We fit out operating theatres for one hospital group and need a spine surgery navigation robot: an arm on a wheeled cart that holds a needle guide, a planning console, and a stand for a tracking camera. Surgeons there place pedicle needles freehand and want the planned line held for them.

1. Volume: 40 sets a year.
2. The arm carries 5 kg at its tool face at any reach, and its joints turn at up to 180°/s.
3. It holds the needle upright up to 700 mm out from the arm's base axis, with the tip 900 to 1,000 mm above the floor.
4. The guide takes 100 N along the needle in any pose, with the tip no more than 1 mm off its line. It returns to a position within 0.2 mm.
5. The arm holds itself up when all power is lost, and works on through a short mains failure. It can be stopped by hand at cart and console, and moves only while the operator, hands free, allows it.
6. Supply is 230 V, 900 W for the whole set. The patient is insulated from the arm.
7. The camera sits at least 1.6 m up, sees markers 1.2 to 2 m away, and is aimed by hand and stays put.
8. The patient is tracked from a spinous process up to 12 mm thick.
9. Whatever touches the wound goes through steam sterilising. The rest is wiped with disinfectant and survives spills.
10. Every unit rolls through a doorway 900 mm wide and 2,100 mm high. The console is at most 700 mm wide with its wheels in any position. The set weighs at most 320 kg.
11. Parked, each unit withstands the push test of IEC 60601-1: 15% of its weight, at 1.5 m. The cart's handle takes 400 N downward.
12. Interfaces: tool face to ISO 9409-1-50-4-M6; arm foot with four M8 screws on a 132 mm circle, to suit our test bench; monitor mount VESA 100.

# The design

**What the needle asks of the arm**

The needle sets the loads. At 700 mm, 100 N puts 70 Nm on the shoulder. The payload matters at full stretch: 5 × 9.81 × 0.94 m = 46 Nm. I expect the arm's own links to add about 54 Nm there, an estimate until they are weighed. The shoulder therefore holds about 100 Nm with payload, and at most 124 Nm under the needle.

The guide puts the needle's line 202 mm to the side of the wrist. With the tool turned sideways, out of the camera's view, the wrist sits √(700² + 202²) = 729 mm out. Links of 425 and 392 mm span 817 mm, and still 755 mm with the elbow bent 45°.

**Choices that shape the arm**

| Choice | Taken | Alternative | Why it loses |
|---|---|---|---|
| Axes | six | five | Five place the needle, but none is left to turn the tool about it and clear the camera's view |
| Joint sizes | two | large joint throughout | Gear and motor weigh 1.46 kg more per wrist; three at 0.85 m add 36 Nm, so the shoulder needs 136 Nm against 108 rated |
| Gear | strain wave, 101:1 | planetary | One arcminute of play is 0.2 mm at 700 mm, the whole repeatability |
| Brake | sprung pin in a star wheel | friction disc | The pin needs only 1 to 2 W to hold off and little length; the price is some run-back, too much with a needle in bone (see 5) |
| Height | fixed pedestal | lifting column | The arm already covers the tip heights, and a slide would add play under it |

**Two joints, six axes**

| | Axes 1 to 3 | Axes 4 to 6 |
|---|---|---|
| Needed | 100 Nm with payload, 124 Nm with needle | 27 Nm with needle, plus own weight |
| Rated / peak | 108 / 150 Nm | 11 / 28 Nm |
| Gear's peak | 157 Nm | 28 Nm |
| Brake slips at | 1.9 × 101 ≈ 190 Nm | 0.31 × 101 = 31 Nm |

At 180°/s the motor turns 30 × 101 = 3,030 rpm, under its 3,300. The crossed roller bearing inside each gear carries the link. An optical disc reads the motor. A magnetic ring on the cable tube reads the output, so gear wind-up is seen.

The upper link is an 86 mm tube. At its bored ends, 190 Nm gives 13 MPa, so stiffness sets its size.

**A guide that comes off and returns**

The guide bar is stainless, 10 mm wide and 12 mm deep at the root. The needle's line passes 109 mm from the bed's edge, so 100 N gives 10.9 Nm and 45 MPa. I estimate 0.5 mm at the tip from the bar alone.

Two dowels 23 mm apart locate the bar, one in a hole and one in a slot, and a wing screw between them draws it down. A laminate disc, PEEK screws and a ceramic dowel insulate it from the arm.

The reference frame's clamp opens to 14 mm. Its screw is reached from above, through the frame.

**Three units that must not tip**

The cart's 20 mm steel base plate, about 55 kg, and a 25 kg ballast plate screwed under it keep the mass low and offset the arm's overhang. Its stems stand 330 mm out to the sides, the front pair 350 mm forward (see 11). A 140 × 8 mm pedestal carries the arm.

The push test needs 0.15 × 1,500 = 225 mm from centre of mass to wheel line. The camera stand's stems are 270 mm out, or 232 mm with the wheels trailed inward. The console can't have this on these castors: at 700 mm overall its stems could be at most 232 mm out, giving 194 mm. I set them at 185 mm. That leaves 147 mm, enough for the same push at rail height (0.15 × 895 = 134 mm) only if the centre of mass lies within 13 mm of the middle, which is to be measured.

The camera weighs 1.7 kg. At 0.46 m from the pivot it asks 7.7 Nm, about 9 Nm with the boom. Disc springs are set for 16 Nm of friction.

**Making forty sets**

| Pieces | Material | Process and what it asks |
|---|---|---|
| Joint housings, elbow bend | aluminium A356 | investment cast; 0.7 mm stock on seats, rounded inside corners |
| Joint caps, turret cap, mast grip | PA12 | powder printed, painted; no tooling |
| Link tubes, flanges, motor cases | aluminium 6061-T6 | turned, so features lie on one axis |
| Rotor shafts; cable tubes | C45; stainless 304 | turned, seats ground in one holding |
| Guide bar, sleeve; adaptor | stainless 304; aluminium 7075-T6 | laser cut with ground seat, turned; turned and milled |
| Insulator | phenolic laminate | turned |
| Bone clamp and jaw | stainless 420 | laser cut, milled, spikes hardened |
| Reference frame; probe | aluminium 6061-T6 | laser cut; milled |
| Base plates, ballast, frames | steel S235 | laser cut plate and sawn box tube, frames welded |
| Covers | ABS, V0 grade on the cabinets | vacuum formed, 4 mm; draft and round edges; the console's flat back laser cut |
| Mast, boom, monitor post | aluminium 6061-T6 | sawn sections, drilled |

Gears, motors, encoders, bearings, castors, controller, supplies, computer, monitor and camera are bought.

**Power, wires and stops**

With the arm capped at 400 W (see 6), the cart takes 580 W, and the console's computer 120 W. Mains passes an isolation transformer and a backup supply to the controller. Only 48 V and data enter the arm.

The wires run from board to board inside it. In each joint's cable tube they lie in a loose coil of two turns, which winds up or opens as the joint turns. Both stop buttons open two channels, and a foot switch must be held for the arm to move.

**Assembly and service**

Each drive is built on the bench as a cartridge and slides into its housing. The whole arm is wired and calibrated, then lowered into its foot. A turret cap in two halves covers the screws, so the arm lifts out again. Controller, supplies and fans go in last through the rear opening, and can be changed with the arm in place.

**Check against the brief**

1. 40 a year: met by the processes chosen, with at most 3 × 40 = 120 of any one casting; not costed.
2. 5 kg: 100 of 108 Nm by estimate, to be tested. 180°/s: met, though not together with peak torque, as the controller caps the arm at 400 W (see 6).
3. Reach: met. With the tip at 1,000 mm the wrist is 188 mm above the shoulder, so it lies √(729² + 188²) = 753 mm away. The links' 817 mm reach it if the 95 mm between the first and third wrist axes point outward, which the planner must see to; lower tips lie nearer.
4. 100 N in any pose: missed. In the worst wrist pose 27 Nm plus own weight passes the 28 Nm peak. Turning the wrist over cuts the lever from 271 to 133 mm, so the planner always chooses that side; even then the second wrist bears 100 N × 202 mm = 20 Nm with the tool sideways, over its 11 Nm rating, so the load is for short pushes, and how long they may last is to be worked out. The 1 mm and 0.2 mm are to be tested, since the give of links and joints adds to the bar's 0.5 mm.
5. Holding without power: missed; a joint can run back 360 / 6 / 101 = 0.6° before its pin catches, 7 mm at 700 mm from the shoulder alone, which could push the needle into the cord. A sprung friction disc must replace the pin, and stored charge must hold the motors until it grips, since free fall over the usual 30 ms or so is ½ × 9.81 × 0.03² = 0.004 m; its power, length and drop while closing are to be worked out. Mains failure: to be tested. Foot switch: met, the arm moves only while it is held. Stops: wired at cart and console, but missed until the friction brakes are in, as a stop cuts the 48 V after 0.5 s and the arm can run back by the same 0.6°. Joint end stops are in software only, so a fault could overwind the wires; a hard stop or an independent range check must be added.
6. 900 W: to be tested. With the arm at its supply's full 600 W, the loads alone would take it all (780 + 120 W), so the controller caps the arm at 400 W, and loaded moves slow down. That leaves 580 + 120 = 700 W. I estimate 50 W lost in the transformer, 60 W in the backup supply and 60 W for recharging its battery: 870 W. Insulation: to be tested.
7. Camera: its middle stays above 1.65 m at the lowest setting, sees 950 to 2,400 mm: met. Friction: to be tested.
8. Spinous process: met, 14 mm.
9. Steam, wiping and spills: to be tested.
10. Doorway: met; the cart is the widest, 880 mm with wheels out, and the stand 1,950 mm high with the boom lowered. Console: met, 607 mm, and up to 700 mm with the stems that it needs in 11. Mass: 278 to 305 kg by estimate, with the cart's ballast; to be weighed.
11. Push test: camera stand to be tested, with only about 6 mm in hand on the estimated centre of mass. Cart to be tested, with the arm folded and stretched. Stretched, arm and payload shift the centre of mass 100 / (183 × 9.81) = 0.056 m, and forward 23.4 × 112 / 183 = 14 mm more, as they stand 112 mm ahead of the middle. That leaves 330 − 38 − 56 = 236 mm sideways and 350 − 38 − 56 − 14 = 242 mm forward. Without the ballast, and with stems 283 mm out and 330 mm forward, it would be only 179 and 209 mm. Console missed sideways, the price of its width. It needs castors whose trail and swing add up to under 350 − 225 = 125 mm, not 38 + 118 = 156 mm, and stems further out; smaller wheels roll worse over sills. Handle: 17 MPa in the bar; its brackets are to be tested.
12. Interfaces: met; four M6 on 50 mm with a 31.5 mm recess, four 8.5 mm holes on 132 mm, and a 100 mm square for the monitor.

**Sagging needle, tipping console**

The model that follows has neither the friction brakes nor the console's other castors and stems yet, and both hold up its release. The power cap and the planner's choice of wrist side are software; they and the joints' hard stop or range check are due before delivery.

design.py (build123d, millimetres) builds the pieces and their assembly, and ends with product, the parts list, where each made piece names the folder of its shop programs. Its other words: bodies: what moves as one, the first standing still; joins: how the copies of a body hold; joints: a tree, each at 0 in the pose drawn; couples: gears, screws, belts and cables; followers: pushed along until they touch; cables: drawn only; order: each copy with the way it comes from, and how far; show: about six seconds of the product at work; beside: lies by the product; yearly: how many are made in a year; spec: the ratings, loads, sizes and flows of such a product; drives: what moves each axis; tools: tool points with their payload. Part 1 of 5:

FILE: design.py
"""Spine surgery navigation robot: an arm cart with a six-axis arm and needle guide, a planning console and a tracker stand."""

import functools
import math
from collections import defaultdict, namedtuple

from build123d import *


class Sizes:
    """A group of named sizes."""

    def __init__(self, **sizes):
        self.__dict__.update(sizes)


AL, HARD_AL, CAST_AL = "aluminium 6061-T6", "aluminium 7075-T6", "aluminium A356"
STEEL, C45, STAINLESS, SURGICAL = "mild steel S235", "steel C45", "stainless steel 304", "stainless steel 420"

# ---------------------------------------------------------------- Arm
ARM_AT = (112, 0, 1000)  # middle of the mounting face
POSE = (-7.5, 37, -104.5, 84, -84, 0)  # axes 1 to 6, from the stretched arm
SHOULDER_HEIGHT, SHOULDER_OFFSET = 89.2, 135.85
UPPER_ARM, FOREARM = 425, 392.25
WRIST_OFFSET, WRIST_LENGTH, TOOL_LENGTH = 109.15, 94.65, 82.3
RATIO, SPEED, PAYLOAD = 101, 180, 5
FIT, NECK_FIT, BOND = 0.04, 0.06, 0.06  # clearance of a pilot (H7/g6), a neck's spigot and a bonded seat, off the shaft
CLOSE, TIGHT = 0.02, 0.02  # clearance of the wave generator's seat and of a locating pin, and interference of a pressed dowel, bush or hub
PRESS, FLOAT = 0.01, 0.02  # interference of the fixed bearing's outer ring (M7), and play of the sprung one's (G7)
CAST_STOCK, CAST_ROUND = 0.7, 0.6  # machining stock, and the radius of inside corners
CAP_SLANT, CAP_WALL, CAP_BEAD, CAP_PILLAR, CAP_FLOOR = 18, 2.5, 0.7, 12, 4
GASKET, GASKET_FITTED, CAP_WASHER, BOARD = 3, 2, 0.5, 1.6

# A neck takes the spigot of the piece next to it; a pin in a slot clocks it, radial screws hold it, and a band, made with a smaller bore, is stretched over them.
BIG_NECK = Sizes(name="Large", d=116, seat=113, band=111, bore=106, width=10.4, spigot=10, hollow=93, m=4, screw=10, count=8, screws_at=5.4, pin=4)
TUBE_NECK = Sizes(name="Tube", d=90, seat=87, band=85, bore=80, width=10.4, spigot=10, hollow=67, m=4, screw=10, count=8, screws_at=5.4, pin=4)
WRIST_NECK = Sizes(name="Small", d=75, seat=72.5, band=71, bore=66, width=8.4, spigot=8, hollow=55, m=3, screw=8, count=6, screws_at=4.2, pin=3)
SUNK = 0.3  # radial screw heads lie this far under the band's seat
PIN_LENGTH = 8  # of the clocking pins
SLOT_ROOM = 1
DIAMOND = Sizes(head=4.5, land=0.8, flank=30)  # of a diamond pin: length of the head, width of its two lands, slope of its flats

# A header with its plug, pins along y. side: how far the body lies beside the pins; peg: its locating peg's place and hole.
Plug = namedtuple("Plug", "ways pitch pin depth height side peg", defaults=(0, None))
BRAKE_PLUG = Plug(2, 2, 0.75, 4.5, 8)  # JST PH
TOOL_PLUG = Plug(4, 2.5, 0.95, 3.8, 8.1, 0.3)  # JST EH, which mates with no other plug in the arm

# The two joint modules. z runs along the axis from the branch's middle toward the cap; the branch points along x.
LARGE = Sizes(
    name="Large", d=120, seam=65, neck=BIG_NECK, rim=42, top=71, crown=10, shoulder=8,
    cap_m=3, cap_screw=10, cap_circle=103, cap_angles=(45, 135, 225, 315), cap_boss=9, cap_pillar=13, cap_washer=7,
    # the sizes from here on lie inside
    inside=112, window=(28, 46), mouth=114.4, flange=113.8, flange_t=7, seal=(110, 2.5), seal_groove=3.15, pilot=63, pilot_t=2,
    gear_d=110, gear_back=-24, gear_ring=23, out_d=85, wave=(-55, -45), cup=0.7,
    gear_m=4, gear_screw=20, gear_circle=102, gear_count=12, gear_first=0, out_screw=14, out_circle=77, out_count=16, dowel=(4, 12),  # the bolt circles of a size 25 hat-type gear
    lip_seal=(20, 26, 4), flange_hub=(26, 7), steady=(12, 18, 4), steady_ring=13.8,
    case_t=5, ring_t=8, ring_bore=90, case_d=88, case_top=16,
    bearing_sizes=(25, 37, 7), inner_ring=28.8, lip=2, lip_bore=33,
    stator_d=76, stator_bore=46, stack=(-11, 9), winding=3.5, magnet_seat=28, collar=31,
    shaft_end=22, shaft_bore=16.5, flat=0.8, tube=15.5, tube_bore=(13.5, 97), tube_neck=9.5, ring_seat=11, bush=(12.7, 10.5), clip=(21, 1.3, 1.2, 2.8), clip_edge=1.5,
    shield_t=4, shield_boss=43, post_m=3, post_af=5.5, post_circle=82, post_stud=9, board_screw=6,
    star=25.5, star_t=2, spring=2.5, spring_d=31, star_d=44, star_root=32, pin=3, stroke=5, solenoid=(17, 12, 12), solenoid_m=2.5, solenoid_screw=6,
    hub=4.5, hub_d=38, dish=33, disc_d=50, disc_bore=38, set_screw=(3, 6), magnet_d=30, board=42, board_d=92, board_bore=18, board_flat=43, lead_r=31, lead_angle=315, lead_hole=6.5,
    chain=Plug(4, 3.5, 1.2, 8.5, 17.8), motor=Plug(3, 3.5, 1.2, 8.5, 17.8), tube_plug=16, branch_plug=33, motor_plug=(2, -22), brake_plug=(-14, 36), wire=2.2, wire_bend=6.6, coil=3.5,
    average=108, peak=150)
SMALL = Sizes(
    name="Small", d=77, seam=47.3, neck=WRIST_NECK, rim=27.5, top=56, crown=0, shoulder=6,
    cap_m=2.5, cap_screw=8, cap_circle=63.6, cap_angles=(55, 180, 305), cap_boss=6.4, cap_pillar=9.5, cap_washer=6,
    # the sizes from here on lie inside
    inside=70.4, window=(18, 26), mouth=72.6, flange=72.2, flange_t=5, seal=(70, 1.5), seal_groove=2, pilot=37, pilot_t=1.5,
    gear_d=70, gear_back=-19, gear_ring=16, out_d=50, wave=(-40, -33), cup=0.5,
    gear_m=3, gear_screw=16, gear_circle=64, gear_count=8, gear_first=22.5, out_screw=10, out_circle=44, out_count=8, dowel=(3, 10),  # the bolt circles of a size 14 hat-type gear
    lip_seal=(12, 16, 3), flange_hub=(17, 6), steady=(7, 11, 3), steady_ring=8.1,
    case_t=4, ring_t=6, ring_bore=57, case_d=56, case_top=10,
    bearing_sizes=(15, 24, 5), inner_ring=17.9, lip=1.5, lip_bore=21,
    stator_d=46, stator_bore=28, stack=(-9.5, 4.5), winding=2.5, magnet_seat=17.5, collar=19.5,
    shaft_end=13, shaft_bore=9.2, flat=0.4, tube=8.5, tube_bore=(6.8, 50), tube_neck=5, ring_seat=6.5, bush=(6, 4.8), clip=(12.4, 1.1, 1, 2), clip_edge=0.9,
    shield_t=3, shield_boss=29, post_m=2.5, post_af=4, post_circle=51, post_stud=7, board_screw=6,
    star=16.5, star_t=1.5, spring=1, spring_d=18.5, star_d=28, star_root=21, pin=2, stroke=3, solenoid=(10, 8, 8), solenoid_m=2, solenoid_screw=5,
    hub=4.5, hub_d=26, dish=21.5, disc_d=32, disc_bore=24, set_screw=(2.5, 4), magnet_d=20, board=30, board_d=62, board_bore=11, board_flat=26, lead_r=20, lead_angle=322, lead_hole=4.5,
    chain=Plug(4, 2.5, 1.2, 6.4, 15, 1.4, (1.34, 1.3)), motor=Plug(3, 2.5, 0.95, 5.75, 9.8), tube_plug=-14, branch_plug=18, motor_plug=(5, -12.5), brake_plug=(-10, 22), wire=1.6, wire_bend=5, coil=1.5,
    average=11, peak=28)
OPTICAL_HEAD, READING_GAP, CODE_DISC = (4, 5, 1.6), 1.4, 0.5
SEAL_LEAD, NOSE_PAST = (1, 25), 1.5  # DIN 3760: depth and angle of the lead-in for a lip seal; how far the rotor's nose stands out of the seal
DIAPHRAGM_ROOM = 1  # between the motor case and the part of the flexspline that flexes
TUBE_BOND, SLIDE = 0.03, 0.01  # play of the cable tube in its bonded seat, and in its bearing (g6)
LARGE.branch, SMALL.branch = SHOULDER_OFFSET - LARGE.seam, WRIST_LENGTH - SMALL.seam
for J in (LARGE, SMALL):
    J.mouth_z = 0.6 - J.seam
    J.gear_face = J.flange_t - J.seam
    J.ring = J.gear_back + J.case_t
    J.front_bearing = J.gear_back + J.lip
    J.rear_bearing = J.case_top - 2
    J.shield_top = J.case_top + J.shield_t
    J.hub_z = J.star + J.star_t + J.spring
    J.hub_top = J.hub_z + J.hub
    J.disc_z = J.board - OPTICAL_HEAD[2] - READING_GAP - CODE_DISC
    J.clip_groove = (J.hub_top + J.clip[2] - J.clip[1], J.hub_top + J.clip[2])  # DIN 471; clip: groove diameter and width, ring thickness and breadth
    J.shaft_top = J.clip_groove[1] + J.clip_edge
    J.magnet_z = J.shaft_top + 0.6
    J.seal_z = J.gear_face + J.pilot_t - J.lip_seal[2]  # lip_seal: shaft, bore and width
    J.nose = J.seal_z - NOSE_PAST
    J.steady_z = J.shaft_top - J.steady[2]  # steady: bore, outside and width of the cable tube's bearing
    J.relief = (J.out_d + 2, J.pilot - 6)
    J.flange_end = -J.seam - J.flange_hub[1]
    J.dowel_angle = J.gear_first - 180 / J.gear_count
    J.solenoid_r = J.star_d / 2 + J.pin + 0.5
POST_ANGLES, SOLENOID_ANGLE, STAR_TEETH, STAR_PLAY = (30, 150, 270), 90, 6, 28

# The three cast housings
LARGE_HOUSING = Sizes(name="Large housing", joint=LARGE, neck=BIG_NECK, branch=LARGE.branch, blend=4, window=LARGE.window)
ELBOW_HOUSING = Sizes(name="Elbow housing", joint=LARGE, neck=TUBE_NECK, branch=78, blend=7, window=(28, 32))
SMALL_HOUSING = Sizes(name="Small housing", joint=SMALL, neck=WRIST_NECK, branch=SMALL.branch, blend=4, window=SMALL.window)

BEND_REACH = 68  # from axis 3 to the face that takes the forearm tube
BEND_DROP = SHOULDER_OFFSET - LARGE.seam - (WRIST_OFFSET - WRIST_LENGTH)
BEND_HOLLOW = ((-20, 0.4, 51.3, 51), (-32, 1.5, 49.8, 48.8), (-52, 6.5, 44.5, 41.5), (-68, 15, 35, 30.5), (-79, 25, 22, 18))  # z, middle x, half length, half width
UPPER_TUBE, FORE_TUBE = (86, 3, 80.5, 180), (75, 2.5, 70.5, 90)  # diameter, then wall, bored seat and the angle of the cross pins
TUBE_PLUG, TUBE_COLLAR = 20, 2
SHOULDER = Sizes(ring=1, flange=9, circle=98, screws=12, pilot=88, bore=72, dowel_angle=90, dowel_depth=4.5)
UPPER_SPAN = UPPER_ARM - LARGE.branch - ELBOW_HOUSING.branch
FORE_SPAN = FOREARM - BEND_REACH - SMALL.branch
FOOT = Sizes(d=149, t=10, h=SHOULDER_HEIGHT - LARGE.seam, circle=132, hole=8.5, dowel=8, dowel_angles=(22.5, 202.5), bore=90)
TOOL = Sizes(d=63, nose=6.5, circle=50, recess=31.5, recess_depth=6, dowel=6, h=TOOL_LENGTH - SMALL.seam, floor=15, hollow=60, socket=20, key=225)  # ISO 9409-1-50-4-M6

# Needle guide
INSULATOR = Sizes(t=4, pilot=4, recess=20, dowel=18, screw=14)  # between the arm and all that touches the patient
ADAPTOR = Sizes(face=14, pilot=3, post=22, top=54, channel=(10.4, 17, 4), knob_seat=10, knob_flat=12, dowel_pitch=23, dowel=(4, 10))  # from the tool face; channel: width, start and corner radius
GUIDE = Sizes(w=10, root=12, end=10, start=21, knee=108, angle=47, radius=8, arm=72, head=(6, 8, 14))  # head: toward the knee, toward the tip, and along the sleeve
KNOB = Sizes(m=5, length=12, boss=(11, 6.5), span=26, h=13, t=2.5)  # DIN 316
ADAPTOR.knob = (GUIDE.start + ADAPTOR.top) / 2  # in the middle of the bed, between the dowels
ADAPTOR.dowels = (ADAPTOR.knob - ADAPTOR.dowel_pitch / 2, ADAPTOR.knob + ADAPTOR.dowel_pitch / 2)
SLEEVE = Sizes(d=6, play=0.03, bore=2.6, head=12, head_t=8, nose=5, nose_length=14)
NEEDLE = Sizes(d=2.5, length=175, back=32, hub=36)

# Tracked instruments. Each has its own pattern of four spheres, by which the tracker knows it.
MARKER = Sizes(d=11.5, height=8.8, post=4, stud=4)
REFERENCE = Sizes(markers=((-48, 0), (62, 0), (0, -32), (0, 58)), arm=9, t=5, divot=(0, 22), divot_d=4)
CLAMP = Sizes(w=32, h=55, t=15, gap=15, throat=28, bridge=12, step=2, tip=3, pivot=35, lug=6.5, pin=(4, 14), fixings=(0, 10))
JAW = Sizes(t=8, play=0.2, pin_play=0.03, hub=4.5, screw=(4, 25), lever=10, range=[-10, 17.5])
SPIKES = Sizes(rows=3, pitch=4, pad=2.5, depth=1.8)
PROBE = Sizes(markers=((5, 0), (72, 22), (110, 0), (168, 0)), w=12, t=10, arm=(11, 28), grip=(168, 14, 22), grip_start=128, round=3, needle=165, socket=15)  # arm: width and reach; grip: middle, radius and width
REFERENCE_AT, PROBE_AT = Pos(729, 200, 0), Pos(840, -690, 0) * Rot(0, 0, 35)

# ---------------------------------------------------------------- Carts
WALL, SEAM = 4, 1  # of the formed covers
WHEEL, CASTOR_HEIGHT, CASTOR_TRAIL, CASTOR_WIDTH, TYRE_WIDTH, TYRE = 125, 155, 38, 84, 22, 10
PEDAL_RIDGE = Sizes(x=10, z=13, base=20, h=10, w=38)  # x from the axle, z from the wheel's top
BOSS, PILLAR = (24, 20), (20, 61)  # diameter and length
SKIRT, SKIRT_DRAFT, PLATE_INSET = 152, 3, 9
PLATE_EDGE = 0.5  # chamfer round both faces of a base plate
FRAME_FOOT, REAR_FIXINGS = 8, 70
LOBE_POST = (50, 4)  # diameter and wall

CART = Sizes(
    name="Cart", at=Pos(0, 0, 0), stems=((350, -330), 330), lobe=44, waist=(-280, 280, 284), root=70, throat=70, castors=(20, -25, 200, 160),
    ledge=226, plinth=(-270, 266, 272),
    half=265, round=18, top=1010, seam=166, split=(-217, 185), notch=842,
    plan=((-262, 180), (-228, 265), (157, 265), (194, 262), (258, 195)), nose=268,
    side=((-262, 945), (-225, 993), (135, 946)), brow=((203, 908), (270, 790)),
    band=((-238, 937), (122, 893), (194, 813)), band_rise=(0.76, 0.70), panel_line=12,
    recess=Sizes(floor=228, half=168, top=598, rise=1.3, flare=1.0, corner=24),
    # the sizes from here on lie inside
    plate=20, pillars=((-235, 130), (205, 130)), post=(40, 4), posts=(-177, 143), front_rail=143, front_rails=(300, 560), rear_rails=(300, 720),
    deck=(815, 10), side_fixings=(430, 775), front_fixings=120)
CONSOLE = Sizes(
    name="Console", at=Pos(-103, -768, 0), stems=((300, -300), 185), lobe=43, waist=(-276, 238, 166), root=70, throat=35, castors=(-92, -130, 120, 164),
    ledge=215, plinth=(-266, 228, 156),
    half=150, round=14, top=820, seam=158, split=(-240, 97), notch=None,
    plan=((-259.5, 100), (-240, 150), (140, 150), (187, 147), (226, 113)), nose=240,
    side=((-259.5, 835), (-235, 862), (150, 852)), brow=((205, 815), (243, 762)),
    band=((-247, 829), (100, 812), (186, 745)), band_rise=(0.9, 0.9), panel_line=None,
    recess=Sizes(floor=220, half=89, top=605, rise=1.9, flare=1.3, corner=12),
    # the sizes from here on lie inside
    plate=12, pillars=((-228, 60), (175, 60)), post=(25, 2.5), posts=(-182, 117.5), front_rail=142.5, front_rails=(300, 540), rear_rails=(292, 760, 580),
    deck=(801, 6), side_fixings=(400, 690), front_fixings=55)
# The stand's castors, trailed inward, lie over 225 mm from its centre of mass on every side, as the push test of IEC 60601-1 asks.
STAND = Sizes(
    name="Stand", at=Pos(750, 1178, 0) * Rot(0, 0, -97.5), stems=((305, -305), 270), lobe=43, waist=(-290, 290, 125), root=90, throat=50, castors=(250, 340, 335, 110),
    ledge=207, plinth=(-270, 270, 100), plate=20, pillars=((-160, 55), (160, 55)))
for U in (CART, CONSOLE, STAND):
    U.floor = CASTOR_HEIGHT + U.plate
    U.sill = U.floor + PILLAR[1] + WALL
for U in (CART, CONSOLE):
    U.post_y = U.half - WALL - BOSS[1] - U.post[0] / 2
    U.frame = (U.posts[0] - U.post[0] / 2, U.posts[1] + U.post[0] / 2, U.post_y + U.post[0] / 2)  # rear, front, half width
    U.deck_top = sum(U.deck)
    U.rear = U.plan[0][0]

# Arm cart
BALLAST = Sizes(rear=-220, front=190, half=260, t=15, inset=40, sunk=8)  # under the base plate, clear of the castors' swing and the pillars' screws
TOP_COVER = Sizes(rear=-221, front=268, half=205, rear_round=25, front_round=55, low=826, lift=SEAM)
TURRET = Sizes(d=190, top=ARM_AT[2] + FOOT.h - 0.2, draft=7, edge=7, blend=22, hole=124)
# The turret's top is a cap in two halves: with them off, the foot's screws are free and the whole arm lifts out
TURRET_CAP = Sizes(standoff=10, opening=152, lip=(1.2, 2), fixings=164, angles=(25, -25, 155, -155), gap=0.2)
TURRET_CAP.seat = ARM_AT[2] + TURRET_CAP.standoff + WALL
VENT = Sizes(width=6, pitch=20.5, at=(8, 729), tilt=6.5, columns=((-124, -68), (-53, 6)), rows=6, bend=46, lean=10, drop=66)
HANDLE = Sizes(d=32, tip=(-85, 850), tilt=6, reach=258, bend=80, fixings=(25, 95), nose=30, plug=(12, 12), spacer=16)
PEDESTAL, ARM_PLATE, CABLE_WAY = (140, 8), (180, 20), 60
ARM_PLUG = Sizes(m=23, thread=8, d=28, h=50, x=80)  # M23 x 1
SHELF = Sizes(z=CART.rear_rails[0] + CART.post[0] / 2, t=3, w=350, fixings=150)
CONTROLLER, BACKUP, TRANSFORMER = (268, 340, 300), (220, 150, 135), (170, 90)  # each passes the rear opening
BACKUP_AT, TRANSFORMER_AT = (-17, 90), (-17, -90)
EARS = Sizes(length=100, reach=15, t=2, pitch=80)  # of the backup supply and the computer
FAN = Sizes(size=120, t=25, holes=105, x=-30, z=682, plate=4, plate_h=136)
BRACKET = Sizes(w=100, t=4, foot=48, upright=50, foot_holes=18, foot_slot=11, slot=(24.5, 20))
PANEL = Sizes(w=170, h=78, t=3, earth=(19, -26), rise=40, cover_screws=-22, window=(116, 36), inlet=-36, inlet_cut=(28, 48), inlet_screws=60, sockets=(2, 36), socket_d=20, safety_y=25, safety_d=12, washer=(10, 0.6))  # rise: of its middle over the sill; window: width and top
PANEL_PILLAR = (PILLAR[0], PILLAR[1] - PANEL.t)
EARTH_LAND = 14  # masked in the powder coat round each earth thread
# The stop buttons: on the cart's left side, and upright on the console's top behind the keyboard. Each sits in its bracket alone, in the notched hole of IEC 60947-5-1
STOP = Sizes(d=22, hole=22.3, notch=(3.2, 24.1), thread=16, head=(40, 26), t=3, bracket=60, foot=44, foot_holes=16, screws=36, shell_hole=44, gasket=56, lead_hole=30, cart_x=40, console_at=(-165, 66))
POWER_X = -20  # the cart's power button, beside its stop
FOOT_SWITCH, FOOT_SWITCH_AT = (130, 90, 34), Pos(520, 450, 0)  # under the table

# Console
WORKTOP = Sizes(z=872, t=30, rim=12, inlay=3, round=30, under_round=12, top_round=4, fixings=((-50, 60), (110, 60)), outline=((-108, 190), (-45, 252), (75, 252), (135, 205), (158, 140), (197, 115)))
NECK = Sizes(rear=-95, front=190, half=108, round=60, draft=4)
SCOOP = ((247, 751), (229, 766), (229, 800), (260, 800))
BUTTON_Z, BUTTON_D = 799, 19
RAIL = Sizes(d=25, edge=3, x=243, bow=650, angle=26, straight=50, tongue=(32, 8), tongues=80, tongue_root=130, screws=(143, 168), insert=12)
MONITOR = Sizes(w=565, h=330, t=14, chin=20, bezel=4, lamp=(40, 4, 3), front=-103, z=1338, back=(360, 200, 30), vesa=100)  # VESA 100; lamp: width, height and stand-out of the strip in its chin
SCREEN_POST = Sizes(d=25, w=65, wall=3, low=560, top=1400, bracket=2.5, bolts=35, seal=(7, 3))  # seal: breadth and thickness
COMPUTER, COMPUTER_AT = (200, 100, 220), (-32, 0)
LOUVRES = Sizes(width=5, pitch=9, inlet=(345, 150, 4), outlet=(480, 90, 11))  # middle height, length and number of slots
KEYBOARD, KEYBOARD_AT, MOUSE, MOUSE_AT = (100, 290, 5), (-21, -25), (62, 100, 34), (-12, 196)
MOUSE_SEAM, MOUSE_WHEEL = (10, 0.8), (18, 6, -14, 23.5)  # height and width of the seam; diameter, width, y and z of the wheel

# Tracker stand
MAST = Sizes(w=60, d=40, wall=3, x=-226, top=1877, socket=120, plug=45, collar=4, lead=340)
BOOM = Sizes(w=50, h=46, wall=3, length=368, droop=22, pivot=(8, 1921), tail=22, nose=18, washer=(24, 1.6), range=[-6, 118])
BOOM_EDGE = 0.4  # chamfer on the channel's corners and sawn ends
DISC_SPRING, LIFT_SPRING, TILT_SPRING = (20, 8.2), 2.15, 0.95  # diameters, and the fitted heights at the two pivots
TRACKER = Sizes(w=613, h=98, ends=82, d=100, eyes=520, window=(84, 68), pad=(96, 40, 8), pad_y=-30, laser=(5, 24), lamps=(3, 9), tilt=10, stand_off=42, bracket=3, holes=(30, 28), range=[-130, 100])
GROMMET = Sizes(hole=14, bore=5, d=18, barb=15.5, wall=3, lip=1.5)
GRIP = Sizes(z=1200, t=30, w=240, d=95, y=-8, bar=20, bridge=18)


# ---------------------------------------------------------------- Features
PITCH = {2: 0.4, 2.5: 0.45, 3: 0.5, 4: 0.7, 5: 0.8, 6: 1, 8: 1.25, 10: 1.5, 12: 1.75}
CLEAR = {2: 2.4, 2.5: 2.9, 3: 3.4, 4: 4.5, 5: 5.5, 6: 6.6, 8: 9, 10: 11}
HEAD = {2: 3.8, 2.5: 4.5, 3: 5.5, 4: 7, 5: 8.5, 6: 10, 8: 13, 10: 16}
X, Y, Z = Vector(1, 0, 0), Vector(0, 1, 0), Vector(0, 0, 1)
BASE = (Align.CENTER, Align.CENTER, Align.MIN)

# A set of like holes. spots: (point, way in); depth: of the full diameter; sink: countersink's diameter; step: counterbore's diameter and depth; fine: a pitch that isn't the coarse one.
Holes = namedtuple("Holes", "spots d depth blind tap tap_depth reamed sink step fine", defaults=(False, 0, 0, False, 0, None, 0))
# A slot for a dowel that only clocks a piece: it points at the pilot or dowel that locates it. mouth: a plane with x along the slot and z out of the metal.
Slot = namedtuple("Slot", "mouth dowel depth")


def cos(angle):
    return math.cos(math.radians(angle))


def sin(angle):
    return math.sin(math.radians(angle))


def tan(angle):
    return math.tan(math.radians(angle))


def tapped(spots, m, depth, blind=True, fine=0):
    pitch = fine or PITCH[m]
    return Holes(spots, round((m - pitch) * 20 + 0.01) / 20, depth + 3 * pitch * blind, blind, m, depth, fine=fine)


def clear(spots, m, depth, step=0):
    return Holes(spots, CLEAR[m], depth, step=(math.ceil(HEAD[m] * 2 + 0.9) / 2, step) if step else None)


def countersunk(spots, m, depth, sunk=0):
    return Holes(spots, CLEAR[m], depth, sink=2.24 * m + 2 * sunk)


def evenly(count, first=None):
    first = 180 / count if first is None else first
    return [first + 360 * k / count for k in range(count)]


def circle(d, angles, z, way):
    """Spots on a bolt circle about z."""
    return [(Vector(d / 2 * cos(a), d / 2 * sin(a), z), way) for a in angles]


def radial(d, angles, plane):
    """Spots round a diameter in that plane, looking at its axis."""
    return [(plane.origin + (out := plane.x_dir * cos(a) + plane.y_dir * sin(a)) * (d / 2), -out) for a in angles]


def grid(xs, ys, zs, way):
    """Spots at each of these coordinates."""
    return [(Vector(x, y, z), way) for x in xs for y in ys for z in zs]


def both(size):
    return size, -size


def moved(spots, depth):
    """The same spots, so much further in."""
    return [(point + way * depth, way) for point, way in spots]


def facing(point, way):
    """The place of a screw that goes in that way."""
    return Plane(point, z_dir=-way).location


def drill(*sets):
    """Cuts the holes from the part that is being built."""
    for h in sets:
        points = [(0, 0.01), (0, -h.depth - h.blind * h.d * 0.3), (h.d / 2, -h.depth)]
        wide, deep = (h.tap, h.tap_depth) if h.tap else h.step or (h.d, 0)
        if deep == h.depth:
            points[-1] = (wide / 2, -deep)
        elif deep:
            points += [(h.d / 2, -deep), (wide / 2, -deep)]
        points += [(wide / 2, (wide - h.sink) / 2), (h.sink / 2, 0), (h.sink / 2, 0.01)] if h.sink else [(wide / 2, 0.01)]
        tool = Solid.revolve(Face(Wire.make_polygon([(r, 0, z) for r, z in points])), 360, Axis.Z)
        add([tool.moved(facing(*spot)) for spot in h.spots], mode=Mode.SUBTRACT)


def slot_outline(slot):
    with BuildSketch(slot.mouth) as outline:
        SlotCenterToCenter(SLOT_ROOM, slot.dowel + CLOSE)
    return outline.sketch


def cut_slot(slot):
    """Cuts a dowel's slot from the part that is being built."""
    extrude(slot_outline(slot), slot.depth, dir=-slot.mouth.z_dir, mode=Mode.SUBTRACT)


def steps(*rows):
    """(diameter, z) corners of a stepped round, from z, diameter, z, diameter, ..., z."""
    return [(rows[k], rows[k + side]) for k in range(1, len(rows), 2) for side in (-1, 1)]


def profile(outside, inside=None, edge=0.4):
    """The closed (radius, z) outline of a turned piece, with its square outer edges chamfered."""
    ring = [(d / 2, z) for d, z in outside + (inside or [(0, outside[0][1]), (0, outside[-1][1])])[::-1]]
    points = []
    for a, b, c in zip(ring[-1:] + ring, ring, ring[1:] + ring):
        u, v = Vector(*b) - Vector(*a), Vector(*c) - Vector(*b)
        size = round(min(edge, 0.45 * u.length, 0.45 * v.length), 2)
        if b[0] > 0 and size >= 0.2 and u.normalized().cross(v.normalized()).Z > 0.99:
            points += [tuple(Vector(*b) - u.normalized() * size)[:2], tuple(Vector(*b) + v.normalized() * size)[:2]]
        else:
            points.append(b)
    return points


def lead_in(d, z, size, angle, way=1, stock=0):
    """(diameter, z) corners of the cone on a shaft's end at z; the shaft runs that way. stock: what is left on it for grinding."""
    return [(d - 2 * size, z), (d + 2 * stock, z + way * (size + stock) / tan(angle))][::way]


def section(points, plane=Plane.XZ):
    """A sketch through these corners."""
    with BuildSketch(plane) as sketch:
        with BuildLine():
            Polyline(*points, close=True)
        make_face()
    return sketch.sketch


def mirrored(points):
    """Half an outline (x, y), completed across the x axis."""
    return [(x, -y) for x, y in points if y][::-1] + list(points)


def turned(outline, *holes):
    """A piece revolved about z, with its holes."""
    with BuildPart() as piece:
        revolve(section(outline), Axis.Z)
        drill(*holes)
    return piece.part


def ring(outside, bore, z0, z1, edge=0.3):
    return profile(steps(z0, outside, z1), steps(z0, bore, z1) if bore else None, edge)


def slab(x, y, z):
    """The box between these pairs of coordinates."""
    return Solid.make_box(*(abs(b - a) for a, b in (x, y, z)), Plane((min(x), min(y), min(z))))


def rod(d, start, end):
    return Solid.make_cylinder(d / 2, (Vector(end) - Vector(start)).length, Plane(start, z_dir=Vector(end) - Vector(start)))


# ---------------------------------------------------------------- Arm: housings and links
def screw_depth(neck):
    return (neck.d - neck.seat) / 2 + SUNK


def neck_holes(neck, plane):
    """Countersunk holes round a neck whose face lies in that plane and looks along its z."""
    return countersunk(radial(neck.d, evenly(neck.count), plane.offset(-neck.screws_at)), neck.m, (neck.d - neck.bore) / 2 + 0.5, screw_depth(neck))


def spigot_holes(neck, plane, hollow=None):
    return tapped(radial(neck.bore - NECK_FIT, evenly(neck.count), plane.offset(-neck.screws_at)), neck.m, (neck.bore - (hollow or neck.hollow)) / 2 + 0.5, blind=False)


def spigot_pin_hole(neck, plane, hollow=None):
    return Holes(radial(neck.bore - NECK_FIT, [0], plane.offset(-neck.screws_at)), neck.pin, (neck.bore - (hollow or neck.hollow)) / 2 + 0.5, reamed=True)


def slot_size(neck):
    """Width and depth of the slot that takes the spigot's pin."""
    return neck.pin + CLOSE, neck.screws_at + neck.pin / 2 + 0.4


def neck_slot(neck, plane):
    width, depth = slot_size(neck)
    return plane.location * slab((neck.bore / 2 - 1, neck.seat / 2 + 1), both(width / 2), (-depth, 1))


def branch_face(H):
    return Plane((H.branch, 0, 0), x_dir=Z, z_dir=X)


def cap_plane(J):
    return Plane(Pos(0, 0, J.rim) * Rot(0, -CAP_SLANT, 0))


def gear_spots(J, z, way):
    return circle(J.gear_circle, evenly(J.gear_count, J.gear_first), z, way)


def gear_dowel_spots(J, z, way):
    return circle(J.gear_circle, [J.dowel_angle], z, way)


def cap_spots(J, depth):
    """The cap's screws, so far under its sloping crown."""
    return [(point + Z * round(point.X * tan(J.crown), 1), way) for point, way in circle(J.cap_circle, J.cap_angles, J.top - depth, -Z)]


def cap_bosses(J):
    """Ribs up the wall that take the cap's screws."""
    with BuildPart() as bosses:
        for angle, (top, _) in zip(J.cap_angles, cap_spots(J, CAP_PILLAR)):
            with BuildSketch(Plane.XY.offset(J.ring + J.ring_t)):
                with PolarLocations(J.cap_circle / 2 + 5, 1, angle):
                    SlotCenterToCenter(10, J.cap_boss)
                Circle(J.inside / 2, mode=Mode.INTERSECT)
            extrude(amount=top.Z - J.ring - J.ring_t)
    return bosses.part


def rims(part, d):
    """The circular edges of that diameter."""
    return part.edges().filter_by(GeomType.CIRCLE).filter_by(lambda e: abs(2 * e.radius - d) < 0.01)


@functools.cache
def housing_skin(H, stock=0):
    """A barrel and its blended branch, parted from the cap on a slant."""
    J, neck = H.joint, H.neck
    with BuildPart() as skin:
        add(rod(J.d, (0, 0, J.mouth_z - 10), (0, 0, J.top + 10)))
        add(Solid.make_cylinder(neck.d / 2, H.branch + 20, Plane((0, 0, 0), x_dir=Z, z_dir=X)))
        fillet([e for e in skin.edges() if e.geom_type == GeomType.BSPLINE], H.blend)
        add(slab((H.branch - neck.width, 200), both(100), both(100)), mode=Mode.SUBTRACT)
        add(rod(neck.seat, (H.branch - neck.width, 0, 0), (H.branch + stock, 0, 0)))
        fillet(rims(skin, neck.seat).sort_by(Axis.X)[0], CAST_ROUND)
        split(bisect_by=cap_plane(J), keep=Keep.BOTTOM)
        split(bisect_by=Plane.XY.offset(J.mouth_z - stock))
    return skin.part


@functools.cache
def housing_hollows(H):
    """What the three cores leave free: the gear's side, the cap's side and the branch with its cable window."""
    J = H.joint
    mouth, seat, floor = J.mouth - 2 * CAST_STOCK, J.gear_d - 2 * CAST_STOCK, J.ring + J.ring_t
    with BuildPart() as lower:
        revolve(section(profile(steps(-J.seam - 25, mouth, J.gear_face, seat, J.ring - CAST_STOCK), edge=0)), Axis.Z)
        fillet([rims(lower, d).sort_by(Axis.Z)[-1] for d in (mouth, seat)], CAST_ROUND)
    with BuildPart() as upper:
        revolve(section(profile(steps(J.ring - CAST_STOCK, J.ring_bore, floor, J.inside, J.top + 20), edge=0)), Axis.Z)
        add(cap_bosses(J), mode=Mode.SUBTRACT)
        corners = [e for e in upper.edges() if floor - 0.1 < (e @ 0.5).Z < J.top and not (e.geom_type == GeomType.LINE and abs((e @ 0.5).Y) < 0.01)]
        fillet([e for e in corners if not e.is_interior and math.hypot(*tuple(e @ 0.5)[:2]) > J.ring_bore / 2 + 0.01], CAST_ROUND)
    with BuildPart() as branch:
        add(rod(H.neck.bore - 2 * CAST_STOCK, (0, 0, 0), (H.branch + 25, 0, 0)))
        add(rod(J.d, (0, 0, -100), (0, 0, 100)), mode=Mode.SUBTRACT)
        fillet(branch.edges().filter_by(GeomType.BSPLINE), CAST_ROUND)
        with BuildSketch(Plane.YZ.offset(J.inside / 2 - 6)):
            with Locations((0, (H.window[1] + floor + 1) / 2)):
                RectangleRounded(H.window[0], H.window[1] - floor - 1, 6)
        extrude(amount=15)
        add(rod(J.inside, (0, 0, -100), (0, 0, 100)), mode=Mode.SUBTRACT)
    return lower.part, upper.part, branch.part


def housing_holes(H):
    J = H.joint
    return [clear(gear_spots(J, J.ring, Z), J.gear_m, J.ring_t), Holes(gear_dowel_spots(J, J.ring, Z), J.dowel[0], J.ring_t, reamed=True),
            tapped(cap_spots(J, CAP_PILLAR), J.cap_m, J.cap_screw - CAP_FLOOR + 1.5), neck_holes(H.neck, branch_face(H))]


def make_housing(H):
    J = H.joint
    with BuildPart() as housing:
        add(housing_skin(H))
        add(cap_bosses(J))
        add(list(housing_hollows(H)), mode=Mode.SUBTRACT)
        revolve(section(profile(steps(J.mouth_z, J.mouth, J.gear_face + 1, J.gear_d, J.ring), edge=0)), Axis.Z, mode=Mode.SUBTRACT)
        drill(Holes([(Vector(0, 0, J.mouth_z), Z)], J.mouth, 1, sink=J.mouth + 1), Holes([(branch_face(H).origin, -X)], H.neck.bore, H.neck.width, sink=H.neck.bore + 0.6))
        add(neck_slot(H.neck, branch_face(H)), mode=Mode.SUBTRACT)
        drill(*housing_holes(H))
    return housing.part


def make_cap(J):
    seats, crown = cap_spots(J, -2), Plane(Pos(0, 0, J.top) * Rot(0, -J.crown, 0))
    with BuildPart() as dome:
        Cylinder(J.d / 2, 2 * J.top, align=BASE)
        split(bisect_by=crown, keep=Keep.BOTTOM)
        fillet(dome.faces().sort_by(Axis.Z)[-1].edges(), J.shoulder)
    with BuildPart() as bead:
        Cylinder(J.d / 2 + CAP_BEAD, J.top, align=BASE)
        split(bisect_by=cap_plane(J).offset(GASKET_FITTED + 2.5), keep=Keep.BOTTOM)
    with BuildPart() as hollow:
        Cylinder(J.d / 2 - CAP_WALL, 2 * J.top, align=BASE)
        split(bisect_by=crown.offset(-CAP_WALL), keep=Keep.BOTTOM)
        fillet(hollow.faces().sort_by(Axis.Z)[-1].edges(), J.shoulder - CAP_WALL)
        add([rod(J.cap_pillar, p, p - Z * (CAP_PILLAR + 2)) for p, _ in seats], mode=Mode.SUBTRACT)
    with BuildPart() as cap:
        add([dome.part, bead.part])
        add(hollow.part, mode=Mode.SUBTRACT)
        split(bisect_by=cap_plane(J).offset(GASKET_FITTED))
        drill(Holes(seats, CLEAR[J.cap_m], CAP_PILLAR + 2, step=(J.cap_washer + 0.6, CAP_PILLAR + 2 - CAP_FLOOR)))
    return cap.part


def make_gasket(J):
    with BuildPart() as gasket:
        with BuildSketch():
            Ellipse(J.d / 2 / cos(CAP_SLANT), J.d / 2)
            Ellipse((J.inside / 2 + 0.5) / cos(CAP_SLANT), J.inside / 2 + 0.3, mode=Mode.SUBTRACT)
        extrude(amount=GASKET)
    return gasket.part


def make_band(neck):
    return turned(ring(neck.d, neck.band, 0.2 - neck.width, -0.2, 0))


BEND_FACE = Plane((BEND_REACH, 0, -BEND_DROP), x_dir=Z, z_dir=X)


@functools.cache
def bend_skin(stock=0):
    """Circles that fan about the inner corner and narrow from the elbow to the forearm."""
    start, end = Vector(BIG_NECK.d / 2, 0, -BIG_NECK.width), Vector(BEND_REACH - WRIST_NECK.width, 0, WRIST_NECK.d / 2 - BEND_DROP)
    with BuildPart() as skin:
        for angle in range(0, 91, 15):
            corner = Vector(start.X + (end.X - start.X) * (1 - cos(angle)), 0, start.Z + (end.Z - start.Z) * sin(angle))
            d = WRIST_NECK.d + (BIG_NECK.d - WRIST_NECK.d) * ((1 + cos(2 * angle)) / 2) ** 1.4
            across = Vector(cos(angle), 0, sin(angle))
            with BuildSketch(Plane(corner - across * d / 2, x_dir=across, z_dir=across.cross(Y))):
                Circle(d / 2)
        loft()
        add(rod(BIG_NECK.seat, (0, 0, -BIG_NECK.width), (0, 0, stock)))
        add(rod(WRIST_NECK.seat, BEND_FACE.origin - X * WRIST_NECK.width, BEND_FACE.origin + X * stock))
    return skin.part


@functools.cache
def bend_hollows():
    bore = BIG_NECK.bore - 2 * CAST_STOCK
    with BuildPart() as bowl:
        with BuildSketch(Plane.XY.offset(-BIG_NECK.width - 1)):
            Ellipse(bore / 2 - 0.2, bore / 2 - 0.3)
        for z, x, a, b in BEND_HOLLOW:
            with BuildSketch(Plane.XY.offset(z)):
                with Locations((x, 0)):
                    Ellipse(a, b)
        loft()
        add(rod(bore, (0, 0, -BIG_NECK.width - 1), (0, 0, 25)))
    with BuildPart() as outlet:
        add(rod(WRIST_NECK.bore - 2 * CAST_STOCK, BEND_FACE.origin - X * 32, BEND_FACE.origin + X * 25))
        fillet(outlet.edges().sort_by(Axis.X)[0], 2)
    return bowl.part, outlet.part


def bend_holes():
    return [neck_holes(BIG_NECK, Plane.XY), neck_holes(WRIST_NECK, BEND_FACE)]


def make_elbow_bend():
    with BuildPart() as bend:
        add(bend_skin())
        for hollow in bend_hollows():
            add(hollow, mode=Mode.SUBTRACT)
        drill(*[Holes([(face.origin, -face.z_dir)], neck.bore, neck.width, sink=neck.bore + 0.6) for neck, face in ((BIG_NECK, Plane.XY), (WRIST_NECK, BEND_FACE))])
        add([neck_slot(BIG_NECK, Plane.XY), neck_slot(WRIST_NECK, BEND_FACE)], mode=Mode.SUBTRACT)
        drill(*bend_holes())
    return bend.part


# Each turned piece is given by its outline and its holes.
FOOT_FACE, TOOL_BACK = Plane.XY.offset(FOOT.h), Plane((0, 0, -TOOL.h), x_dir=X, z_dir=-Z)


def necked(neck, face, outline, *holes):
    """A turned piece with the slot in its neck."""
    with BuildPart() as piece:
        revolve(section(outline), Axis.Z)
        add(neck_slot(neck, face), mode=Mode.SUBTRACT)
        drill(*holes)
    return piece.part


def foot():
    return (profile(steps(0, FOOT.d, FOOT.t, BIG_NECK.seat, FOOT.h), steps(0, FOOT.bore, FOOT.h - BIG_NECK.width, BIG_NECK.bore, FOOT.h)),
            Holes(circle(FOOT.circle, evenly(4, 0), FOOT.t, -Z), FOOT.hole, FOOT.t), Holes(circle(FOOT.circle, FOOT.dowel_angles[:1], FOOT.t, -Z), FOOT.dowel + CLOSE, FOOT.t, reamed=True),
            neck_holes(BIG_NECK, FOOT_FACE))


def foot_slot():
    return Slot(Plane(Rot(0, 0, FOOT.dowel_angles[1]) * Pos(FOOT.circle / 2, 0, FOOT.t)), FOOT.dowel, FOOT.t)


def shoulder_spots(z):
    return circle(SHOULDER.circle, evenly(SHOULDER.screws), z, -Z)


def shoulder_dowel_spots(z, way):
    return circle(SHOULDER.circle, [SHOULDER.dowel_angle], z, way)


def shoulder_ring():
    N, through = BIG_NECK, BIG_NECK.spigot + SHOULDER.ring
    return (profile(steps(-N.spigot, N.bore - NECK_FIT, 0, N.d, SHOULDER.ring), steps(-N.spigot, SHOULDER.pilot, SHOULDER.ring), 0.3),
            tapped(shoulder_spots(SHOULDER.ring), 4, through, blind=False), Holes(shoulder_dowel_spots(SHOULDER.ring, -Z), LARGE.dowel[0] - TIGHT, LARGE.dowel[1] - SHOULDER.dowel_depth, blind=True, reamed=True),
            spigot_holes(N, Plane.XY, SHOULDER.pilot), spigot_pin_hole(N, Plane.XY, SHOULDER.pilot))


def cross_pin_holes(tube, outside, bore, *zs):
    """A pin through tube and plug clocks the link's ends while the bond sets, and keeps them together if it fails."""
    return Holes([spot for z in zs for spot in radial(outside, [tube[3]], Plane.XY.offset(z))], BIG_NECK.pin, (outside - bore) / 2 + 0.5, reamed=True)


def shoulder_flange():
    top, plug = SHOULDER.flange + TUBE_PLUG, UPPER_TUBE[2] - 2 * BOND
    return (profile(steps(-2, SHOULDER.pilot - FIT, 0, BIG_NECK.d, SHOULDER.flange, plug, top), steps(-2, SHOULDER.bore, top), 0.6), clear(shoulder_spots(SHOULDER.flange), 4, SHOULDER.flange, 4.4),
            Holes(shoulder_dowel_spots(0, Z), LARGE.dowel[0], SHOULDER.dowel_depth + 0.5, blind=True, reamed=True), cross_pin_holes(UPPER_TUBE, plug, SHOULDER.bore, top - TUBE_PLUG / 2))


def tube_end(neck, tube):
    top, plug = TUBE_COLLAR + TUBE_PLUG, tube[2] - 2 * BOND
    return (profile(steps(-neck.spigot, neck.bore - NECK_FIT, 0, tube[0], TUBE_COLLAR, plug, top), steps(-neck.spigot, neck.hollow, top)),
            spigot_holes(neck, Plane.XY), spigot_pin_hole(neck, Plane.XY), cross_pin_holes(tube, plug, neck.hollow, top - TUBE_PLUG / 2))


def tool_flange():
    N, T = WRIST_NECK, TOOL
    return (profile(steps(-T.h, N.seat, N.width - T.h, N.d, -T.nose, T.d, 0), steps(-T.h, N.bore, N.width - T.h, T.hollow, -T.floor, 0, -T.recess_depth, T.recess, 0), 0.5),
            tapped(circle(T.circle, evenly(4, 0), 0, -Z), 6, 9), Holes(circle(T.circle, [T.key], 0, -Z), T.dowel, 6, blind=True, reamed=True),
            neck_holes(N, TOOL_BACK), tapped(radial(N.d, [T.key], Plane.XY.offset(-T.socket)), 8, (N.d - T.hollow) / 2 + 0.5, blind=False, fine=1))


def link_tube(tube, length):
    """Drawn tube, with both ends bored for their plugs."""
    d, wall, seat, _ = tube
    deep = TUBE_PLUG + 0.5
    return (profile(steps(0, d, length), steps(0, seat, deep, d - 2 * wall, length - deep, seat, length), 0.3), cross_pin_holes(tube, d, seat, TUBE_PLUG / 2, length - TUBE_PLUG / 2))


UPPER_TUBE_LENGTH = UPPER_SPAN - SHOULDER.ring - SHOULDER.flange - TUBE_COLLAR
FORE_TUBE_LENGTH = FORE_SPAN - 2 * TUBE_COLLAR


# ---------------------------------------------------------------- Arm: inside the joints
def out_spots(J, z, way):
    return circle(J.out_circle, evenly(J.out_count), z, way)


def post_spots(J, z):
    return circle(J.post_circle, POST_ANGLES, z, -Z)


def solenoid_spots(J, z):
    """Two screws beside the solenoid, which lies along y."""
    return grid(both(J.solenoid[1] / 2 + HEAD[J.solenoid_m] / 2 + 0.5), [J.solenoid_r + HEAD[J.solenoid_m] / 2 + 1], [z], -Z)


TUBE_STOP, TUBE_SHORT = 1.5, 1.6  # the wall that the cable tube stands on, and its end's distance from the board


def output_flange(J):
    """From the gear's side it takes the rotor's lip seal and, in its hub, the cable tube."""
    N, middle, (nose, seal_bore, _) = J.neck, (J.gear_face - J.seam) / 2, J.lip_seal
    low, top, face = -J.seam - N.spigot, J.gear_face + J.pilot_t, Plane.XY.offset(-J.seam)
    return (profile(steps(low, N.bore - NECK_FIT, -J.seam, J.flange, middle - J.seal_groove / 2, J.seal[0], middle + J.seal_groove / 2, J.flange, J.gear_face, J.pilot - FIT, top),
                    steps(low, N.hollow, J.flange_end, J.bush[0], J.flange_end + TUBE_STOP, J.tube, J.nose - 0.7, nose + 1, J.seal_z, seal_bore, top), 0.3),
            clear(out_spots(J, -J.seam, Z), J.gear_m, J.flange_t), spigot_holes(N, face), spigot_pin_hole(N, face))


def flange_slot(J):
    """The pilot centres the flange, and a dowel that stands in the gear clocks it."""
    return Slot(Plane((J.out_circle / 2, 0, -J.seam), x_dir=X, z_dir=-Z), J.dowel[0], J.flange_t)


def make_output_flange(J):
    outline, *holes = output_flange(J)
    with BuildPart() as flange:
        revolve(section(outline), Axis.Z)
        revolve(section(ring(J.neck.hollow, J.flange_hub[0], J.flange_end, -J.seam, 0)), Axis.Z, mode=Mode.SUBTRACT)
        cut_slot(flange_slot(J))
        drill(*holes)
    return flange.part


def make_lip_seal(J):
    """It keeps the gear's grease out of the hollow shaft, and so off the code disc and the brake. Its lip looks toward the grease."""
    shaft, bore, width = J.lip_seal
    inner, outer = shaft / 2, bore / 2 + 0.02
    return turned([(inner + 0.4, 0), (outer, 0), (outer, width), (outer - 0.6, width), (outer - 0.6, 0.8), (inner + 0.9, 0.8), (inner + 0.5, width - 0.6), (inner - 0.1, width - 1.2)])


def motor_case(J):
    bore, outside, width = J.bearing_sizes
    return (profile(steps(J.gear_back, J.gear_d - FIT, J.ring, J.case_d, J.case_top),
                    steps(J.gear_back, J.lip_bore, J.front_bearing, outside - PRESS, J.front_bearing + width, J.stator_d - 3, J.stack[0], J.stator_d, J.case_top)),
            clear(gear_spots(J, J.gear_back, Z), J.gear_m, J.case_t), Holes(gear_dowel_spots(J, J.gear_back, Z), J.dowel[0] - TIGHT, J.case_t, reamed=True),
            tapped(post_spots(J, J.case_top), J.post_m, J.post_stud - J.shield_t + 1.5))


def make_motor_case(J):
    """It clamps the flexspline on its thick rim alone: over the diaphragm it is relieved."""
    outline, *holes = motor_case(J)
    with BuildPart() as case:
        revolve(section(outline), Axis.Z)
        revolve(section(ring(*J.relief, J.gear_back, J.gear_back + DIAPHRAGM_ROOM, 0)), Axis.Z, mode=Mode.SUBTRACT)
        drill(*holes)
    return case.part


def end_shield(J):
    bore, outside, width = J.bearing_sizes
    lip, thick = J.rear_bearing + width + 1, J.shield_top - J.rear_bearing
    return (profile(steps(J.rear_bearing, J.stator_d - FIT, J.case_top, J.case_d, J.shield_top, J.shield_boss, lip + J.lip), steps(J.rear_bearing, outside + FLOAT, lip, J.lip_bore, lip + J.lip)),
            clear(post_spots(J, J.shield_top), J.post_m, J.shield_t), Holes(circle(2 * J.lead_r, [J.lead_angle], J.shield_top, -Z), J.lead_hole, thick),
            tapped(solenoid_spots(J, J.shield_top), J.solenoid_m, thick, blind=False))


def journals(J):
    """Diameter (k5) and the two spans of the ground bearing seats."""
    bore, outside, width = J.bearing_sizes
    return bore + 0.01, (J.front_bearing - 0.5, J.front_bearing + width), (J.rear_bearing, J.rear_bearing + width + 0.5)


def rotor_shaft(J, stock=0):
    (journal, front, rear), seat, lead = journals(J), J.magnet_seat - BOND, J.bearing_sizes[0] - 0.2
    journal, nose = journal + 2 * stock, J.lip_seal[0] + 2 * stock
    return profile(lead_in(J.lip_seal[0], J.nose, *SEAL_LEAD, stock=stock) + [(nose, J.wave[0])] + steps(J.wave[0], J.shaft_end - CLOSE, J.wave[1], lead, front[0] - 1)
                   + steps(front[0], journal, front[1], seat, J.stack[0] - 1.5, J.collar, J.stack[0], seat, rear[0], journal, rear[1])
                   + steps(rear[1] + 1, lead, J.star, J.shaft_end - FIT, J.shaft_top), steps(J.nose, J.shaft_bore, J.shaft_top), 0.25)


def shaft_flats(J):
    """Where the flats for the wave generator and the disc hub's set screw lie."""
    return (J.wave[0] - 1, J.wave[1] - 0.5), (J.hub_z, J.shaft_top + 1)


def steady_seat(J):
    """Diameter (M7) and depth of the seat for the cable tube's bearing."""
    return J.steady[1] - PRESS, J.steady[2]

def make_rotor_shaft(J):
    with BuildPart() as shaft:
        revolve(section(rotor_shaft(J)), Axis.Z)
        revolve(section(ring(J.collar, J.clip[0], *J.clip_groove, 0)), Axis.Z, mode=Mode.SUBTRACT)
        add([slab((J.shaft_end / 2 - J.flat, 30), both(30), z) for z in shaft_flats(J)], mode=Mode.SUBTRACT)
        drill(Holes([(Vector(0, 0, J.shaft_top), -Z)], *steady_seat(J), sink=steady_seat(J)[0] + 0.4))
    return shaft.part


def tube_rounds(J):
    """Diameter, start and end of the cable tube's body, its journal and the magnet ring's seat, all ground in one holding."""
    ends = (J.flange_end + TUBE_STOP, J.steady_z - 1, J.magnet_z, J.board - TUBE_SHORT)
    return list(zip((J.tube - TUBE_BOND, J.steady[0] - SLIDE, J.ring_seat + TIGHT), ends, ends[1:]))


def cable_tube(J):
    """A ball bearing in the rotor shaft's end centres it right under the magnet ring, which is pressed on against its shoulder and pulls off to open the joint."""
    (body, low, shoulder), (journal, _, stop), (seat, _, top) = tube_rounds(J)
    bore, depth = J.tube_bore
    outside = lead_in(body, low, 0.25, 45) + [(body, shoulder)] + steps(shoulder, journal, stop) + [(seat, stop)] + lead_in(seat, top, 0.15, 30, -1)
    return profile(outside, steps(low, bore, low + depth) + steps(low + depth + 0.3 * (bore - J.tube_neck), J.tube_neck, top), 0.2)


def make_circlip(J):
    """DIN 471: it takes the brake spring's force from the disc hub."""
    groove, _, t, breadth = J.clip
    with BuildPart() as clip:
        with BuildSketch():
            Circle(groove / 2 + breadth)
            Circle(groove / 2, mode=Mode.SUBTRACT)
            Rectangle(groove, breadth, align=(Align.MIN, Align.CENTER), mode=Mode.SUBTRACT)
        extrude(amount=t)
    return clip.part


def make_star_wheel(J):
    """Each flank lies flat against the side of the brake pin, so that the load can't lift the pin out."""
    inner, outer, half = J.star_root / 2 + J.pin / 2, J.star_d, STAR_PLAY / 2
    with BuildSketch() as notch:
        Polygon(*mirrored([(r * cos(half), r * sin(half)) for r in (inner, outer)])[::-1], align=None)
        offset(amount=J.pin / 2)
    with BuildPart() as star:
        with BuildSketch():
            Circle(J.star_d / 2)
            with PolarLocations(0, STAR_TEETH, SOLENOID_ANGLE):
                add(notch.sketch, mode=Mode.SUBTRACT)
            Circle(J.shaft_end / 2 + 0.1, mode=Mode.SUBTRACT)
        extrude(amount=J.star_t)
    return star.part


def make_drive_board(J, tube_plug=None):
    with BuildPart() as board:
        with BuildSketch():
            Circle(J.board_d / 2)
            with Locations((J.board_flat, 0)):
                Rectangle(20, 100, align=(Align.MIN, Align.CENTER), mode=Mode.SUBTRACT)
            notches = [(J.lead_r, J.lead_hole, J.lead_angle), (J.solenoid_r + J.solenoid[0] - 2.5, 4, SOLENOID_ANGLE)]
            notches += [(J.cap_circle / 2, J.cap_boss + 1.2, a) for a in J.cap_angles if J.cap_circle - J.cap_boss < J.board_d]
            for r, width, angle in notches:
                with PolarLocations(r + 10, 1, angle):
                    SlotCenterToCenter(20, width, mode=Mode.SUBTRACT)
            Circle(J.board_bore / 2, mode=Mode.SUBTRACT)
            with Locations(*[p for p, _ in post_spots(J, 0)]):
                Circle(J.post_m / 2 + 0.1, mode=Mode.SUBTRACT)
            for (x, y), plug in (((J.tube_plug, 0), tube_plug or J.chain), ((J.branch_plug, 0), J.chain), (J.motor_plug, J.motor)):
                with Locations((x, y)), GridLocations(0, plug.pitch, 1, plug.ways):
                    Circle(plug.pin / 2, mode=Mode.SUBTRACT)
                if plug.peg:
                    with Locations((x + plug.peg[0], y)):
                        Circle(plug.peg[1] / 2, mode=Mode.SUBTRACT)
        extrude(amount=BOARD)
    return board.part


def gear_ring_threads(J):
    return Holes(gear_spots(J, J.gear_back, -Z), J.gear_m, J.gear_screw - J.case_t - J.ring_t + 2)


def gear_output_threads(J):
    return Holes(out_spots(J, J.gear_face, Z), J.gear_m, J.out_screw - J.flange_t + 2)


def make_gear_flexspline(J):
    """The hat-shaped flexspline, screwed to the crossed roller bearing's outer ring."""
    r, cup, race, low = J.out_d / 2 + 0.3, J.pilot / 2 - 0.3, J.gear_back - J.gear_ring / 2, J.gear_back - J.gear_ring
    return turned([(r, low), (J.gear_d / 2 - 0.5, low), (J.gear_d / 2, low + 0.5), (J.gear_d / 2, J.gear_back - 0.5), (J.gear_d / 2 - 0.5, J.gear_back), (cup - J.cup, J.gear_back),
                   (cup - J.cup, J.wave[0] - 0.3), (cup, J.wave[0] - 0.3), (cup, J.gear_back - J.cup), (r, J.gear_back - J.cup), (r, race + 2), (r - 2, race), (r, race - 2)],
                  gear_ring_threads(J), Holes(gear_dowel_spots(J, J.gear_back, -Z), J.dowel[0], 4))


def make_gear_output(J):
    """The circular spline, screwed to the crossed roller bearing's inner ring."""
    r, race, top = J.out_d / 2, J.gear_back - J.gear_ring / 2, J.gear_back - J.cup - 0.5
    return turned([(J.pilot / 2 + 0.4, J.gear_face), (r, J.gear_face), (r, race - 2), (r - 2, race), (r, race + 2), (r, top), (J.pilot / 2, top), (J.pilot / 2, J.gear_face + 0.4)],
                  gear_output_threads(J), Holes(circle(J.out_circle, [0], J.gear_face, Z), J.dowel[0], 6))


def make_wave_generator(J):
    with BuildPart() as cam:
        revolve(section(ring(J.pilot - 2 * J.cup - 1, J.shaft_end, *J.wave)), Axis.Z)
        add(slab((J.shaft_end / 2 - J.flat + 0.02, J.shaft_end / 2 + 1), both(J.shaft_end / 3), (J.wave[0], J.wave[1] - 2.5)))
    return cam.part


def make_stator(J):
    (z0, z1), turns = J.stack, J.stator_d - 6
    return turned(profile(steps(z0 - J.winding, turns, z0, J.stator_d - BOND, z1, turns, z1 + J.winding), steps(z0 - J.winding, J.stator_bore + 3, z0, J.stator_bore, z1, J.stator_bore + 3, z1 + J.winding), 0.5))


def make_rotor(J):
    return turned(ring(J.stator_bore - 1, J.magnet_seat, *J.stack, 0.4))


def make_bearing_ring(sizes, inner_ring, outer):
    """The inner ring carries the ball track that runs in the outer."""
    bore, outside, width = sizes
    race = inner_ring + 0.1 * outer
    track = [(race, 0), (race, width / 2 - 1), (race + 1.2, width / 2), (race, width / 2 + 1), (race, width)]
    return turned(profile(steps(0, outside, width), track, 0.3) if outer else profile(track, steps(0, bore, width), 0.3))


def make_washer(outside, bore, height):
    return turned(ring(outside, bore, 0, height, 0))


def standoff_thread(m, length):
    return Holes([(Vector(0, 0, length), -Z)], m, min(2 * m + 1, length - 2))


def make_standoff(m, across, length, stud):
    with BuildPart() as post:
        with BuildSketch():
            RegularPolygon(across / 2, 6, major_radius=False)
        extrude(amount=length)
        add(rod(m, (0, 0, 0), (0, 0, -stud)))
        drill(standoff_thread(m, length))
    return post.part


SOLENOID_EAR = 1.2


def make_solenoid(J):
    length, width, height = J.solenoid
    ears = solenoid_spots(J, J.shield_top + SOLENOID_EAR)
    with BuildPart() as solenoid:
        add(slab(both(width / 2), (J.solenoid_r, J.solenoid_r + length), (J.shield_top, J.shield_top + height)))
        with BuildSketch(Plane.XY.offset(J.shield_top)):
            with Locations((0, ears[0][0].Y)):
                SlotCenterToCenter(2 * ears[0][0].X, HEAD[J.solenoid_m] + 1)
        extrude(amount=SOLENOID_EAR)
        drill(clear(ears, J.solenoid_m, SOLENOID_EAR), Holes([(pin_mouth(J), Y)], J.pin + 0.1, length - 2))
    return solenoid.part


def pin_mouth(J):
    return Vector(0, J.solenoid_r, J.star + J.star_t / 2)


def make_brake_pin(J):
    """Drawn powered: the solenoid's spring drives it between the star wheel's teeth when the power drops."""
    return turned(ring(J.pin, 0, J.star_d / 2 + 0.5 - J.solenoid_r, J.solenoid[0] - 2))
